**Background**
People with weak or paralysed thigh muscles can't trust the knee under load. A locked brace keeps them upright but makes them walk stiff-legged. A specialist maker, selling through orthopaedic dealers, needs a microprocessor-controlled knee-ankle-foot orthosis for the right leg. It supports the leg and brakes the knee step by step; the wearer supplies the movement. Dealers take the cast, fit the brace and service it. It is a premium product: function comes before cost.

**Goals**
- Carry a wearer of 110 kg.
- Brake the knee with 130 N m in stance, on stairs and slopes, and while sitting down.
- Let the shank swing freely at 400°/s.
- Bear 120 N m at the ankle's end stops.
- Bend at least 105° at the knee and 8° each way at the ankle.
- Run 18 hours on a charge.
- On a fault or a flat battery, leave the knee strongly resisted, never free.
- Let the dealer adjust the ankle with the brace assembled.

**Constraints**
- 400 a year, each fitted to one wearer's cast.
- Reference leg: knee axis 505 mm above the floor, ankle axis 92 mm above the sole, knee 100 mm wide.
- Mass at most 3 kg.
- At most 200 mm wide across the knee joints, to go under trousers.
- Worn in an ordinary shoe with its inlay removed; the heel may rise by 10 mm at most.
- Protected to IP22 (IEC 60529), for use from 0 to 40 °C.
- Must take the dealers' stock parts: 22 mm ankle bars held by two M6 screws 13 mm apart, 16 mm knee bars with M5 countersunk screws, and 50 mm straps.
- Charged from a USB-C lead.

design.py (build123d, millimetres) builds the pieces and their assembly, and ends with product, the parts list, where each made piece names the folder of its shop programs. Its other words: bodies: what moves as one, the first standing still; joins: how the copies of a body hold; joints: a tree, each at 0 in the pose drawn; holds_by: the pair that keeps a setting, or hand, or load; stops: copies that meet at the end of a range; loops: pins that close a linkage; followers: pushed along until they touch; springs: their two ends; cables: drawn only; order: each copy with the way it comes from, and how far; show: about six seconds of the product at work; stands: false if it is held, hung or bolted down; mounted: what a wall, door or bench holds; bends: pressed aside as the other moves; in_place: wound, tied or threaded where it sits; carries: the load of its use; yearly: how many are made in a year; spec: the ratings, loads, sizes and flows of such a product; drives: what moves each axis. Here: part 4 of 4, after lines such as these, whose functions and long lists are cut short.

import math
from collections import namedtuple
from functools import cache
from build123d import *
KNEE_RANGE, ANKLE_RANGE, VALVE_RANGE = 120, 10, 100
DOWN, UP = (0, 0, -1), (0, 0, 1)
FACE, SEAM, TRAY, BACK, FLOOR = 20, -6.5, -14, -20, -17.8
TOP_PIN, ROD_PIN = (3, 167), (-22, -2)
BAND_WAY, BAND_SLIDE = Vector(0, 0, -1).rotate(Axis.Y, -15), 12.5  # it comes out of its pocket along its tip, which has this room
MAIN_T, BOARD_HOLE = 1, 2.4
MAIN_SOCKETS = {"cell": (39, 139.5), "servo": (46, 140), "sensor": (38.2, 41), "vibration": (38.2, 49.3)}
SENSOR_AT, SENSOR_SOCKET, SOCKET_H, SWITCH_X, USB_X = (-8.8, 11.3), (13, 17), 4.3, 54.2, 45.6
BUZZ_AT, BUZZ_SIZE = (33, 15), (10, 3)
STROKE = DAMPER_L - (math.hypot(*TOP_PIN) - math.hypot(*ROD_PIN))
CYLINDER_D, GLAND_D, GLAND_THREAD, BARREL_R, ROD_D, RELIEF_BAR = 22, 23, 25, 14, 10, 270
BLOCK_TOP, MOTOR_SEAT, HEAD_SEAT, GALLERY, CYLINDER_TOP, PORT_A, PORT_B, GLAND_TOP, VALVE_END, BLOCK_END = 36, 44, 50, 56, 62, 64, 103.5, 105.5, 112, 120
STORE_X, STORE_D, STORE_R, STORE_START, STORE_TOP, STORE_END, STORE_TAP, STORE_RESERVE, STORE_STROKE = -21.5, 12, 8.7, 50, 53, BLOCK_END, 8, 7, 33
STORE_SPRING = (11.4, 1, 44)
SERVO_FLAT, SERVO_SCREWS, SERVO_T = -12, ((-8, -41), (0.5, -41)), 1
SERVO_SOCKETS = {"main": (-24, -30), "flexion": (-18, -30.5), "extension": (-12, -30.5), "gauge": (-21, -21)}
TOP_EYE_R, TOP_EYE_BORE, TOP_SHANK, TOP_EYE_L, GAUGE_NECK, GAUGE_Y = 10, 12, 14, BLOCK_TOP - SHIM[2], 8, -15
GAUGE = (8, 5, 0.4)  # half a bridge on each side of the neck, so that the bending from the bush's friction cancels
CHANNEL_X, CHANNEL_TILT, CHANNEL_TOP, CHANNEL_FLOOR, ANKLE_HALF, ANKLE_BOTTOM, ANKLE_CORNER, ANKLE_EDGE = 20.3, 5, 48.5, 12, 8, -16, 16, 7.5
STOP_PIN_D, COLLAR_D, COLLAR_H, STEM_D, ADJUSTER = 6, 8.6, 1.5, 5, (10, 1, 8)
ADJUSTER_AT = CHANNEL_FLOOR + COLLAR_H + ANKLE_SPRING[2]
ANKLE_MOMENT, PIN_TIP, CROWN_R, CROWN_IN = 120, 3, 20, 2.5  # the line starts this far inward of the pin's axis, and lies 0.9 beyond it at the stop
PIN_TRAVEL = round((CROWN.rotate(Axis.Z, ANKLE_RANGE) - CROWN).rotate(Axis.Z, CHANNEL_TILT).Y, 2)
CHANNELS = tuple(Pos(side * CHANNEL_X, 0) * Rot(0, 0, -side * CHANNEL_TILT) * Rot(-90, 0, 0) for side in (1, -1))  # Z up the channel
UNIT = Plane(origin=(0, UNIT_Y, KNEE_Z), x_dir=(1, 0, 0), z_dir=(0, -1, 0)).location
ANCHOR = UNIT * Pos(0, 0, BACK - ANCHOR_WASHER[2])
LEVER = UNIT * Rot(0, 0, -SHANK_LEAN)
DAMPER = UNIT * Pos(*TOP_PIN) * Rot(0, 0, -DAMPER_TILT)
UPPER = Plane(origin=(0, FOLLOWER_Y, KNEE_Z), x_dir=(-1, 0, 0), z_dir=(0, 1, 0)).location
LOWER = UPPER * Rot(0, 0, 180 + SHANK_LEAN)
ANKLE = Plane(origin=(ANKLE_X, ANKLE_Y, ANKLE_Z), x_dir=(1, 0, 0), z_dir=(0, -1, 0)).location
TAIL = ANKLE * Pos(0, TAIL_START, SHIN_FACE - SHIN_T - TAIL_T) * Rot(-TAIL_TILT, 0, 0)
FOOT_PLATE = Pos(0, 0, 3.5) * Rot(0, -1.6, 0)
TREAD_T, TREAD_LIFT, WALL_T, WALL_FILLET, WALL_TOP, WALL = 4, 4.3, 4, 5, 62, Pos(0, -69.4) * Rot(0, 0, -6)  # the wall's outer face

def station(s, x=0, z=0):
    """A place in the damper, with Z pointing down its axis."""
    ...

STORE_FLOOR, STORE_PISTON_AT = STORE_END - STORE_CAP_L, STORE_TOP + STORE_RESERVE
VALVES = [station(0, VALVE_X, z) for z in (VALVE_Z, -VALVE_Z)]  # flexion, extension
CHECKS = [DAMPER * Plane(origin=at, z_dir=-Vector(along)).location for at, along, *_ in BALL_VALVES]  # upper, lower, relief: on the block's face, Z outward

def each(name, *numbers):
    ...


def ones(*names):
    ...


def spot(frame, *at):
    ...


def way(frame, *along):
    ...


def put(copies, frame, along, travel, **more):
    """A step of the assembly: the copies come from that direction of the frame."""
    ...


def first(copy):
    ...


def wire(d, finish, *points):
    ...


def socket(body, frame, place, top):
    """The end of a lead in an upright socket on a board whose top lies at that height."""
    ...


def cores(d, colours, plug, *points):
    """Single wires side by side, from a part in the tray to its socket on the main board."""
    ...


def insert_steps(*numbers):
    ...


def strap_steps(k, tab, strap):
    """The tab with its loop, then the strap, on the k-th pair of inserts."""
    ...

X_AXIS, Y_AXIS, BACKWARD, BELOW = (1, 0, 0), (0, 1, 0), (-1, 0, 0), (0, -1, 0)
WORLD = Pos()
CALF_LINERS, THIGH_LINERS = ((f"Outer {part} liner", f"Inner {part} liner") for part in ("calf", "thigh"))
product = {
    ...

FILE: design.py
    "joins": [
        *([*ones(a, b), "glue"] for a, b in (
            ("Insole", "Foot shell"), ("Foot plate", "Foot shell"), ("Stirrup", "Foot shell"),
            ("Shin bar", "Calf shell"), ("Calf anchor", "Calf shell"), *((name, "Calf shell") for name in CALF_LINERS),
            ("Thigh anchor", "Thigh shell"), ("Follower bar", "Thigh shell"), *((name, "Thigh shell") for name in THIGH_LINERS), ("Angle magnet", "Knee lever"),
            ("Extension bumper", "Outer housing"), ("Control strip", "Front cover"), ("Light guide", "Control strip"), ("Battery", "Inner housing"),
            ("Vibration motor", "Inner housing"), ("Strain gauge", "Top eye"))),
        ["Follower bar-2", "Calf shell-1", "glue"], ["Angle magnet-2", "Knee lever-1", "glue"], *([copy, "Thigh anchor-1", "glue"] for copy in each("Anchor washer", 1, 2, 3)),
        ["Strain gauge-2", "Top eye-1", "glue"],
        *([*ones(a, b), "press"] for a, b in (("Ankle bush", "Stirrup"), ("Top eye bush", "Top eye"), ("Rod eye bush", "Rod eye"), ("Rod bush", "Gland"),
                                                 ("Wiper", "Gland"), ("Follower bush", "Follower lower half"))),
        ["Charging flap-1", "Front cover-1", "snap"],
        # The inserts are knurled, and each port plug is spread by its ball
        *([copy, host, "press"] for copies, host in ((each("Needle bearing", 1, 2), "Knee lever-1"), (each("Swivel bush", 1, 2), "Calf adapter-1"),
                                                     (each("Port plug", 1, 2, 3, 4, 5), "Damper block-1"), (each("Insert", 1, 2, 3, 4), "Thigh shell-1"),
                                                     (each("Insert", 5, 6), "Calf shell-1")) for copy in copies),
    ],

    "joints": [
        {"name": "ankle", "type": "hinge", "on": "foot", "moves": "shank", "at": spot(ANKLE), "axis": Y_AXIS, "range": [-ANKLE_RANGE, ANKLE_RANGE],
         "holds_by": ["Stop pin-1", "Stirrup-1"]},
        # The wearer moves the knee, and the throttled oil brakes or holds it
        {"name": "knee", "type": "hinge", "on": "shank", "moves": "thigh", "at": spot(UNIT), "axis": BELOW, "range": [0, KNEE_RANGE], "holds_by": "load"},
        {"name": "damper swing", "type": "hinge", "on": "thigh", "moves": "damper", "at": spot(DAMPER), "axis": BELOW},
        {"name": "piston", "type": "slide", "on": "damper", "moves": "rod", "at": spot(station(GLAND_TOP)), "axis": way(DAMPER, *Y_AXIS), "range": [0, round(STROKE, 1)]},
        *({"name": f"{name} valve", "type": "hinge", "on": "damper", "moves": f"{name} spool", "at": spot(valve, 0, 0, GALLERY), "axis": way(valve, *UP),
           "range": [0, VALVE_RANGE]} for name, valve in zip(("flexion", "extension"), VALVES)),
        {"name": "accumulator", "type": "slide", "on": "damper", "moves": "accumulator", "at": spot(station(PORT_A, STORE_X)), "axis": way(DAMPER, *BELOW),
         "range": [-STORE_RESERVE, STORE_STROKE - STORE_RESERVE], "holds_by": "load"},
        *({"name": name, "type": "slide", "on": "shank", "moves": name, "at": spot(ANKLE * c), "axis": way(ANKLE * c, *UP), "range": [0, PIN_TRAVEL]}
          for name, c in zip(("front pin", "rear pin"), CHANNELS)),
    ],
    "bends": [*(ones(*pair) for pair in zip(THIGH_LINERS, CALF_LINERS)), ones("Calf strap", "Thigh shell"), ones("Calf strap", "Thigh anchor"),
              ones("Extension bumper", "Knee lever")],
    "loops": [{"between": ["rod", "shank"], "at": spot(UNIT, *ROD_PIN), "axis": Y_AXIS}],
    "followers": [{"joint": name, "between": [f"Stop pin-{k + 1}", "Stirrup-1"], "toward": -1} for k, name in enumerate(("front pin", "rear pin"))],
    "stops": [
        *({"joint": "knee", "at": at, "between": ["Knee lever-1", "Outer housing-1"]} for at in (0, KNEE_RANGE)),
        *({"joint": f"{name.lower()} valve", "at": at, "between": [f"{name} spool-1", f"Home pin-{k + 1}"]}
          for k, name in enumerate(("Flexion", "Extension")) for at in (0, VALVE_RANGE)),
        *({"joint": name, "at": PIN_TRAVEL, "between": [f"Stop pin-{k + 1}", f"Adjusting screw-{k + 1}"]} for k, name in enumerate(("front pin", "rear pin"))),
        {"joint": "ankle", "at": ANKLE_RANGE, "between": ["Stop pin-1", "Stirrup-1"]}, {"joint": "ankle", "at": -ANKLE_RANGE, "between": ["Stop pin-2", "Stirrup-1"]},
        {"joint": "accumulator", "at": -STORE_RESERVE, "between": ["Accumulator piston-1", "Damper block-1"]},
        {"joint": "accumulator", "at": STORE_STROKE - STORE_RESERVE, "between": ["Accumulator piston-1", "Accumulator cap-1"]},
    ],
    "springs": [
        *({"copy": f"Ankle spring-{k + 1}", "from": [name, spot(ANKLE * c, 0, 0, CHANNEL_FLOOR + COLLAR_H)], "to": ["shank", spot(ANKLE * c, 0, 0, ADJUSTER_AT)]}
          for k, (name, c) in enumerate(zip(("front pin", "rear pin"), CHANNELS))),
        {"copy": "Accumulator spring-1", "from": ["accumulator", spot(station(STORE_FLOOR - STORE_SPRING[2], STORE_X))],
         "to": ["damper", spot(station(STORE_FLOOR, STORE_X))]},
    ],
    # The knee is only braked; the controller moves the two throttles. The speed is the gearmotor's without load
    "drives": [{"joint": f"{name} valve", "by": [f"Valve motor-{k + 1}", f"Valve motor shaft-{k + 1}"], "rated": 0.02, "peak": 0.055, "speed": 900, "brake": False}
               for k, name in enumerate(("flexion", "extension"))],
    # Rails: BAT, 3.7 V 1 A from the cell, through its own protection and the 1.5 A fuse F1; VBUS, 5 V 0.25 A from the USB-C socket, to the charger only,
    # which the cell's thermistor stops under 0 and over 45 C; 3 V 0.1 A from a regulator on the main board and from one on the servo board;
    # VM, the motors' rail, from BAT through a diode, or from the servo board's 0.47 F reserve when BAT is gone; a 5.1 V zener takes what the motors give back.
    # Switched off, both controllers sleep, and the servo board cuts the 3 V of its encoders, gauge and amplifier: the cell then lasts over a year.
    # Cell: main board J2, three cores. Servo board: J1 from main board J3, seven cores (BAT and ground twice, serial line, thermistor), with slack for the damper's swing;
    # its plug fits no motor's socket.
    # Valve motors (0.4 A at stall) and their encoders: the servo board's two H bridges, which also brake, and its controller, J2 and J3, six cores each.
    # Strain gauges: three cores round the neck join the two into one bridge; from there to the servo board's bridge amplifier, J4, four cores with a plug.
    # Knee angle sensor: main board J4, four cores.
    # Vibration motor: a transistor on the main board, J5, two cores. Inertial sensor, beeper, lamps, keys and radio are on the main board.
    # There is no stop button: on a fault, a low cell, a lost supply or a silent main board the servo board turns the valves to a safe damping
    # (0.15 J of the reserve's 0.7), and their gears hold them there.
    # A thermistor on the servo board watches the damper block, which a long way downhill heats: from 43 C beeper and vibration motor warn,
    # and at 48 C, or after five minutes above 43, the valves go to the safe damping until it has cooled
    "cables": [
        *cores(1, ("red", "white", "black"), "cell", ((34.5, 138, -12.4), BACKWARD), ((30, 138, -7), UP), ((30, 139, -1.2), UP), ((34.5, 139.5, 3.3), X_AXIS)),
        wire(1, "grey plastic", ("thigh", UNIT, (*MAIN_SOCKETS["servo"], SEAM + MAIN_T + SOCKET_H), UP), ("thigh", UNIT, (35, 138, 13.3), BACKWARD),
             ("thigh", UNIT, (19, 149, 13.3), BACKWARD), ("damper", DAMPER, (-2, -32, 13.3), BACKWARD), ("damper", DAMPER, (-16, -30.5, 12.8), BACKWARD),
             socket("damper", DAMPER, SERVO_SOCKETS["main"], SERVO_FLAT)),
        wire(1, "grey plastic", ("damper", DAMPER, (10.5, -19.5, 10.3), BACKWARD), ("damper", DAMPER, (-9, -27, 10.3), (-1, -0.4, 0)),
             socket("damper", DAMPER, SERVO_SOCKETS["flexion"], SERVO_FLAT)),
        wire(1, "grey plastic", ("damper", DAMPER, (10.5, -19.5, -6), BACKWARD), ("damper", DAMPER, (7, -19, -2), UP), ("damper", DAMPER, (7, -19, 4), UP),
             ("damper", DAMPER, (3.5, -21.5, 8.3), (-1, -0.8, 0)), ("damper", DAMPER, (-6, -29, 8.3), (-1, -0.4, 0)),
             socket("damper", DAMPER, SERVO_SOCKETS["extension"], SERVO_FLAT)),
        wire(0.8, "yellow plastic", ("damper", DAMPER, (-GAUGE_NECK / 2 - GAUGE[2], GAUGE_Y, 0), BACKWARD), ("damper", DAMPER, (-15, -19, 0), (-1, -0.4, 0)),
             socket("damper", DAMPER, SERVO_SOCKETS["gauge"], SERVO_FLAT)),
        wire(0.4, "orange plastic", ("damper", DAMPER, (GAUGE_NECK / 2 + GAUGE[2], GAUGE_Y, 2), (1, 0, 1)), ("damper", DAMPER, (5.2, GAUGE_Y, 5.4), UP),
             ("damper", DAMPER, (3.6, GAUGE_Y, 6.7), BACKWARD), ("damper", DAMPER, (-3.6, GAUGE_Y, 6.7), BACKWARD), ("damper", DAMPER, (-5.2, GAUGE_Y, 5.4), DOWN),
             ("damper", DAMPER, (-GAUGE_NECK / 2 - GAUGE[2], GAUGE_Y, 2), (1, 0, -1))),
        wire(1, "grey plastic", ("thigh", UNIT, (16, SENSOR_SOCKET[1], -14.2), X_AXIS), ("thigh", UNIT, (26, 24, -14), (0.6, 1, 0)), ("thigh", UNIT, (31, 40, -1.2), UP),
             ("thigh", UNIT, (34.6, 41, 2.4), X_AXIS), socket("thigh", UNIT, MAIN_SOCKETS["sensor"], SEAM + MAIN_T)),
        *cores(0.6, ("red", "blue"), "vibration", ((BUZZ_AT[0], 19.7, -16), Y_AXIS), ((33, 38, -15), Y_AXIS), ((31, 49, -1.2), UP), ((34.6, 49.3, 2.4), X_AXIS)),
    ],
    "order": [
        {"group": "piston", "steps": [first("Piston-1"), {"put": ["Piston seal-1"], "in_place": "opened"}]},
        {"group": "gland", "steps": [
            first("Gland-1"), {"put": ones("Gland seal", "Rod seal"), "in_place": "opened"}, put("Rod bush-1", DAMPER, Y_AXIS, 10), put("Wiper-1", DAMPER, BELOW, 10)]},
        *({"group": name, "steps": [first(piece), {"put": [seal], "in_place": "opened"}]} for name, piece, seal in (
            ("flexion spool", "Flexion spool-1", "Spool seal-1"), ("extension spool", "Extension spool-1", "Spool seal-2"),
            ("accumulator piston", "Accumulator piston-1", "Accumulator seal-1"), ("relief screw", "Relief screw-1", "Relief seal-1"))),
        {"group": "rod eye", "steps": [first("Rod eye-1"), put("Rod eye bush-1", UNIT, UP, 15)]},
        {"group": "top eye", "steps": [
            first("Top eye-1"), put("Top eye bush-1", UNIT, UP, 15), put("Strain gauge-1", DAMPER, BACKWARD, 15), put("Strain gauge-2", DAMPER, X_AXIS, 15)]},
        # The rod is held by its collar's flats while piston and rod eye are tightened, with the gland on the rod between them.
        {"group": "piston and rod", "steps": [
            first("Piston rod-1"), put("@piston", DAMPER, Y_AXIS, 15), put("@gland", DAMPER, BELOW, 60), put("@rod eye", DAMPER, BELOW, 15)]},
        {"group": "motors", "steps": [
            first("Motor plate-1"), *(put([f"Valve motor-{k}", f"Valve motor shaft-{k}"], DAMPER, Y_AXIS, 15) for k in (1, 2)),
            put(each("Motor screw", 1, 2, 3, 4), DAMPER, BELOW, 10), put(each("Spool washer", 1, 2), DAMPER, BELOW, 10)]},
        {"group": "damper", "steps": [
            first("Damper block-1"), put(each("Port plug", 1, 2, 3), DAMPER, X_AXIS, 10), put(each("Port plug", 4, 5), DAMPER, Y_AXIS, 10),
            *(put(f"{name}-{k}", CHECKS[k - 1], UP, 25) for k in (1, 2) for name in ("Check ball", "Check spring", "Plug ring", "Check plug")),
            *(put(copy, CHECKS[2], UP, 25) for copy in ("Check ball-3", "Relief spring-1", "@relief screw")),
            put("@piston and rod", DAMPER, BELOW, 40), put(each("Home pin", 1, 2), DAMPER, Y_AXIS, 20),
            put("@flexion spool", DAMPER, Y_AXIS, 40), put("@extension spool", DAMPER, Y_AXIS, 80), put(each("Valve coupler", 1, 2), DAMPER, Y_AXIS, 20),
            put("@motors", DAMPER, Y_AXIS, 20), put(each("Plate screw", 1, 2), DAMPER, Y_AXIS, 40),
            put("@accumulator piston", DAMPER, BELOW, 70), put("Accumulator spring-1", DAMPER, BELOW, 55), put("Accumulator cap-1", DAMPER, BELOW, 20),
            put("Sealing ring-1", DAMPER, X_AXIS, 10), put("Gallery plug-1", DAMPER, X_AXIS, 10),  # once it is filled under vacuum, the accumulator held back
            put("Stud-1", DAMPER, Y_AXIS, 15), put("Eye shim-1", DAMPER, Y_AXIS, 15), put("@top eye", DAMPER, Y_AXIS, 15),
            put("Servo board-1", UNIT, DOWN, 15), put(each("Board screw", 3, 4), UNIT, DOWN, 10)]},
        {"group": "adapter", "steps": [first("Calf adapter-1"), put("Swivel bush-1", LEVER, Y_AXIS, 15),
                                       {"put": ["Swivel bush-2"], "path": [way(LEVER, 0, -10, 0), way(LEVER, 0, 0, 20)]}]},
        {"group": "lever and damper", "steps": [
            first("Knee lever-1"), put("Needle bearing-1", UNIT, UP, 15), put("Needle bearing-2", UNIT, DOWN, 15), put(each("Angle magnet", 1, 2), UNIT, DOWN, 10),
            put("@adapter", UNIT, DOWN, 25), put("Swivel pin-1", LEVER, BELOW, 85), put("Set screw-1", UNIT, DOWN, 20), put("@damper", DAMPER, Y_AXIS, 30),
            put("Lever pin-1", UNIT, UP, 30), put("Lever cap-1", UNIT, DOWN, 15)]},
        {"group": "strip", "steps": [first("Control strip-1"), put("Light guide-1", UNIT, BACKWARD, 10)]},
        {"group": "cover", "steps": [
            first("Front cover-1"), put(each("Key", 1, 2), UNIT, X_AXIS, 10), put("@strip", UNIT, X_AXIS, 10), put("Charging flap-1", UNIT, X_AXIS, 10)]},
        {"group": "outer housing", "steps": [first("Outer housing-1"), put("Extension bumper-1", UNIT, DOWN, 25)]},
        {"group": "knee unit", "steps": [
            first("Inner housing-1"), put(ones("Battery", "Vibration motor", "Sensor board"), UNIT, UP, 25), put(each("Board screw", 1, 2), UNIT, UP, 20),
            put("Main board-1", UNIT, UP, 20), put("@cover", UNIT, UP, 30), put(each("Cover screw", 1, 2), UNIT, DOWN, 25),
            put(each("Thrust washer", 2, 4), UNIT, UP, 20), put("@lever and damper", UNIT, UP, 45), put(each("Thrust washer", 1, 3), UNIT, UP, 20),
            put("@outer housing", UNIT, UP, 35), put(each("Pivot pin", 1, 2), UNIT, UP, 45), put(each("Pivot cap", 1, 2), UNIT, DOWN, 15)]},
        {"group": "upper hinge", "steps": [first("Follower upper half-1"), put("Follower bar-1", UPPER, DOWN, 10), put(each("Bar screw", 1, 2), UPPER, DOWN, 15)]},
        {"group": "lower hinge", "steps": [
            first("Follower lower half-1"), put("Follower bush-1", UPPER, UP, 15), put("Follower bar-2", UPPER, DOWN, 10), put(each("Bar screw", 3, 4), UPPER, DOWN, 15)]},
        {"group": "thigh", "steps": [
            first("Thigh shell-1"), {"put": ["Thigh anchor-1"], "path": [way(ANCHOR, *BAND_WAY * 9), [8.5, 1.1, 0], [0, 0, 320]]},
            put(each("Anchor washer", 1, 2, 3), UNIT, UP, 10), put("@upper hinge", UPPER, BELOW, 60), *insert_steps(1, 2, 3, 4),
            *(put(copy, WORLD, UP, 330) for copy in ones(*THIGH_LINERS)), *strap_steps(1, "Long tab-1", "Upper strap-1"), *strap_steps(2, "Short tab-1", "Lower strap-1")]},
        {"group": "upright", "steps": [first("Calf anchor-1"), put("Shin bar-1", ANKLE, UP, 10), put(each("Bar screw", 5, 6, 7), ANKLE, UP, 15)]},
        {"group": "calf", "steps": [
            first("Calf shell-1"), {"put": ["@upright"], "path": [way(TAIL, 0, 0, -30), [-150, 0, 0]]}, put("@lower hinge", LOWER, BELOW, 60), *insert_steps(5, 6),
            *(put(copy, WORLD, UP, 360) for copy in ones(*CALF_LINERS)), *strap_steps(3, "Short tab-2", "Calf strap-1")]},
        {"group": "stirrup", "steps": [first("Stirrup-1"), put("Ankle bush-1", ANKLE, UP, 10)]},
        first("Foot shell-1"), {"put": ["Foot plate-1"], "path": [way(FOOT_PLATE, 0, 0, TREAD_LIFT), [0, 12, 0], [0, 0, 90]]},
        put("@stirrup", WORLD, UP, 65), put(each("Stirrup screw", 1, 2), ANKLE, DOWN, 15), put("Insole-1", WORLD, UP, 110),
        put("Ankle washer-1", ANKLE, UP, 10), put("Ankle washer-2", ANKLE, DOWN, 10), put("Ankle body-1", WORLD, UP, 35),
        put("Sleeve nut-1", ANKLE, DOWN, 20), put("Ankle screw-1", ANKLE, UP, 20),
        *(put(f"{name}-{k + 1}", ANKLE * c, UP, 60) for k, c in enumerate(CHANNELS) for name in ("Stop pin", "Ankle spring", "Adjusting screw")),
        put("@calf", WORLD, UP, 40), put(each("Shin screw", 1, 2), ANKLE, UP, 20),
        {"put": ["@thigh"], "path": [[0, 6.5, 0], [0, 0, 80]]}, put("Follower washer-1", UPPER, DOWN, 15), put("Follower screw-1", UPPER, DOWN, 20),
        put("@knee unit", UNIT, UP, 40), put(each("Mounting screw", 1, 2, 3), UNIT, UP, 50), put(each("Adapter screw", 1, 2, 3), UNIT, UP, 30),
    ],
    "show": [
        {"move": {"ankle": -8, "knee": 12, "accumulator": 3.2}, "seconds": 0.6},
        {"move": {"ankle": 10, "knee": 2, "accumulator": 0.5, "flexion valve": VALVE_RANGE}, "seconds": 0.8},
        {"move": {"ankle": 6, "knee": 65, "accumulator": 15.5, "extension valve": VALVE_RANGE}, "seconds": 0.8},
        {"move": {"ankle": 0, "knee": 0, "accumulator": 0, "flexion valve": 40, "extension valve": 65}, "seconds": 0.8},
        {"move": {"ankle": 10, "knee": 95, "accumulator": 18}, "seconds": 1.6},
        {"move": {"ankle": 0, "knee": 0, "accumulator": 0, "flexion valve": 0, "extension valve": 0}, "seconds": 1.4},
    ],
    "stands": False, "mounted": ["Foot shell-1"],  # nothing is bolted down: it is strapped to the leg, and its foot shell lies in the shoe
    "carries": [{"on": ["Insole-1"], "newtons": 1100}],  # a wearer of 110 kg
    "spec": {
        "grams": 2800, "size": [None, None, 835],
        "volts": 3.7, "watts": 0.35, "run_hours": 18, "ip": 22,  # the housing is open round the lever; the boards are varnished
        "loads": [{"joint": "knee", "newton_metres": 130}, {"joint": "ankle", "newton_metres": ANKLE_MOMENT}, {"in": "Damper block-1", "bar": RELIEF_BAR}],
        "flows": [{"of": "oil", "bar": RELIEF_BAR, "in": spot(station(s, x)), "out": spot(station(GALLERY, 8)), "open": {f"{name} valve": VALVE_RANGE},
                   "shut": {f"{name} valve": 0}, "bore": 1.5} for name, s, x in (("flexion", PORT_A + 8, 0), ("extension", PORT_B, 7.5))],
    },
}
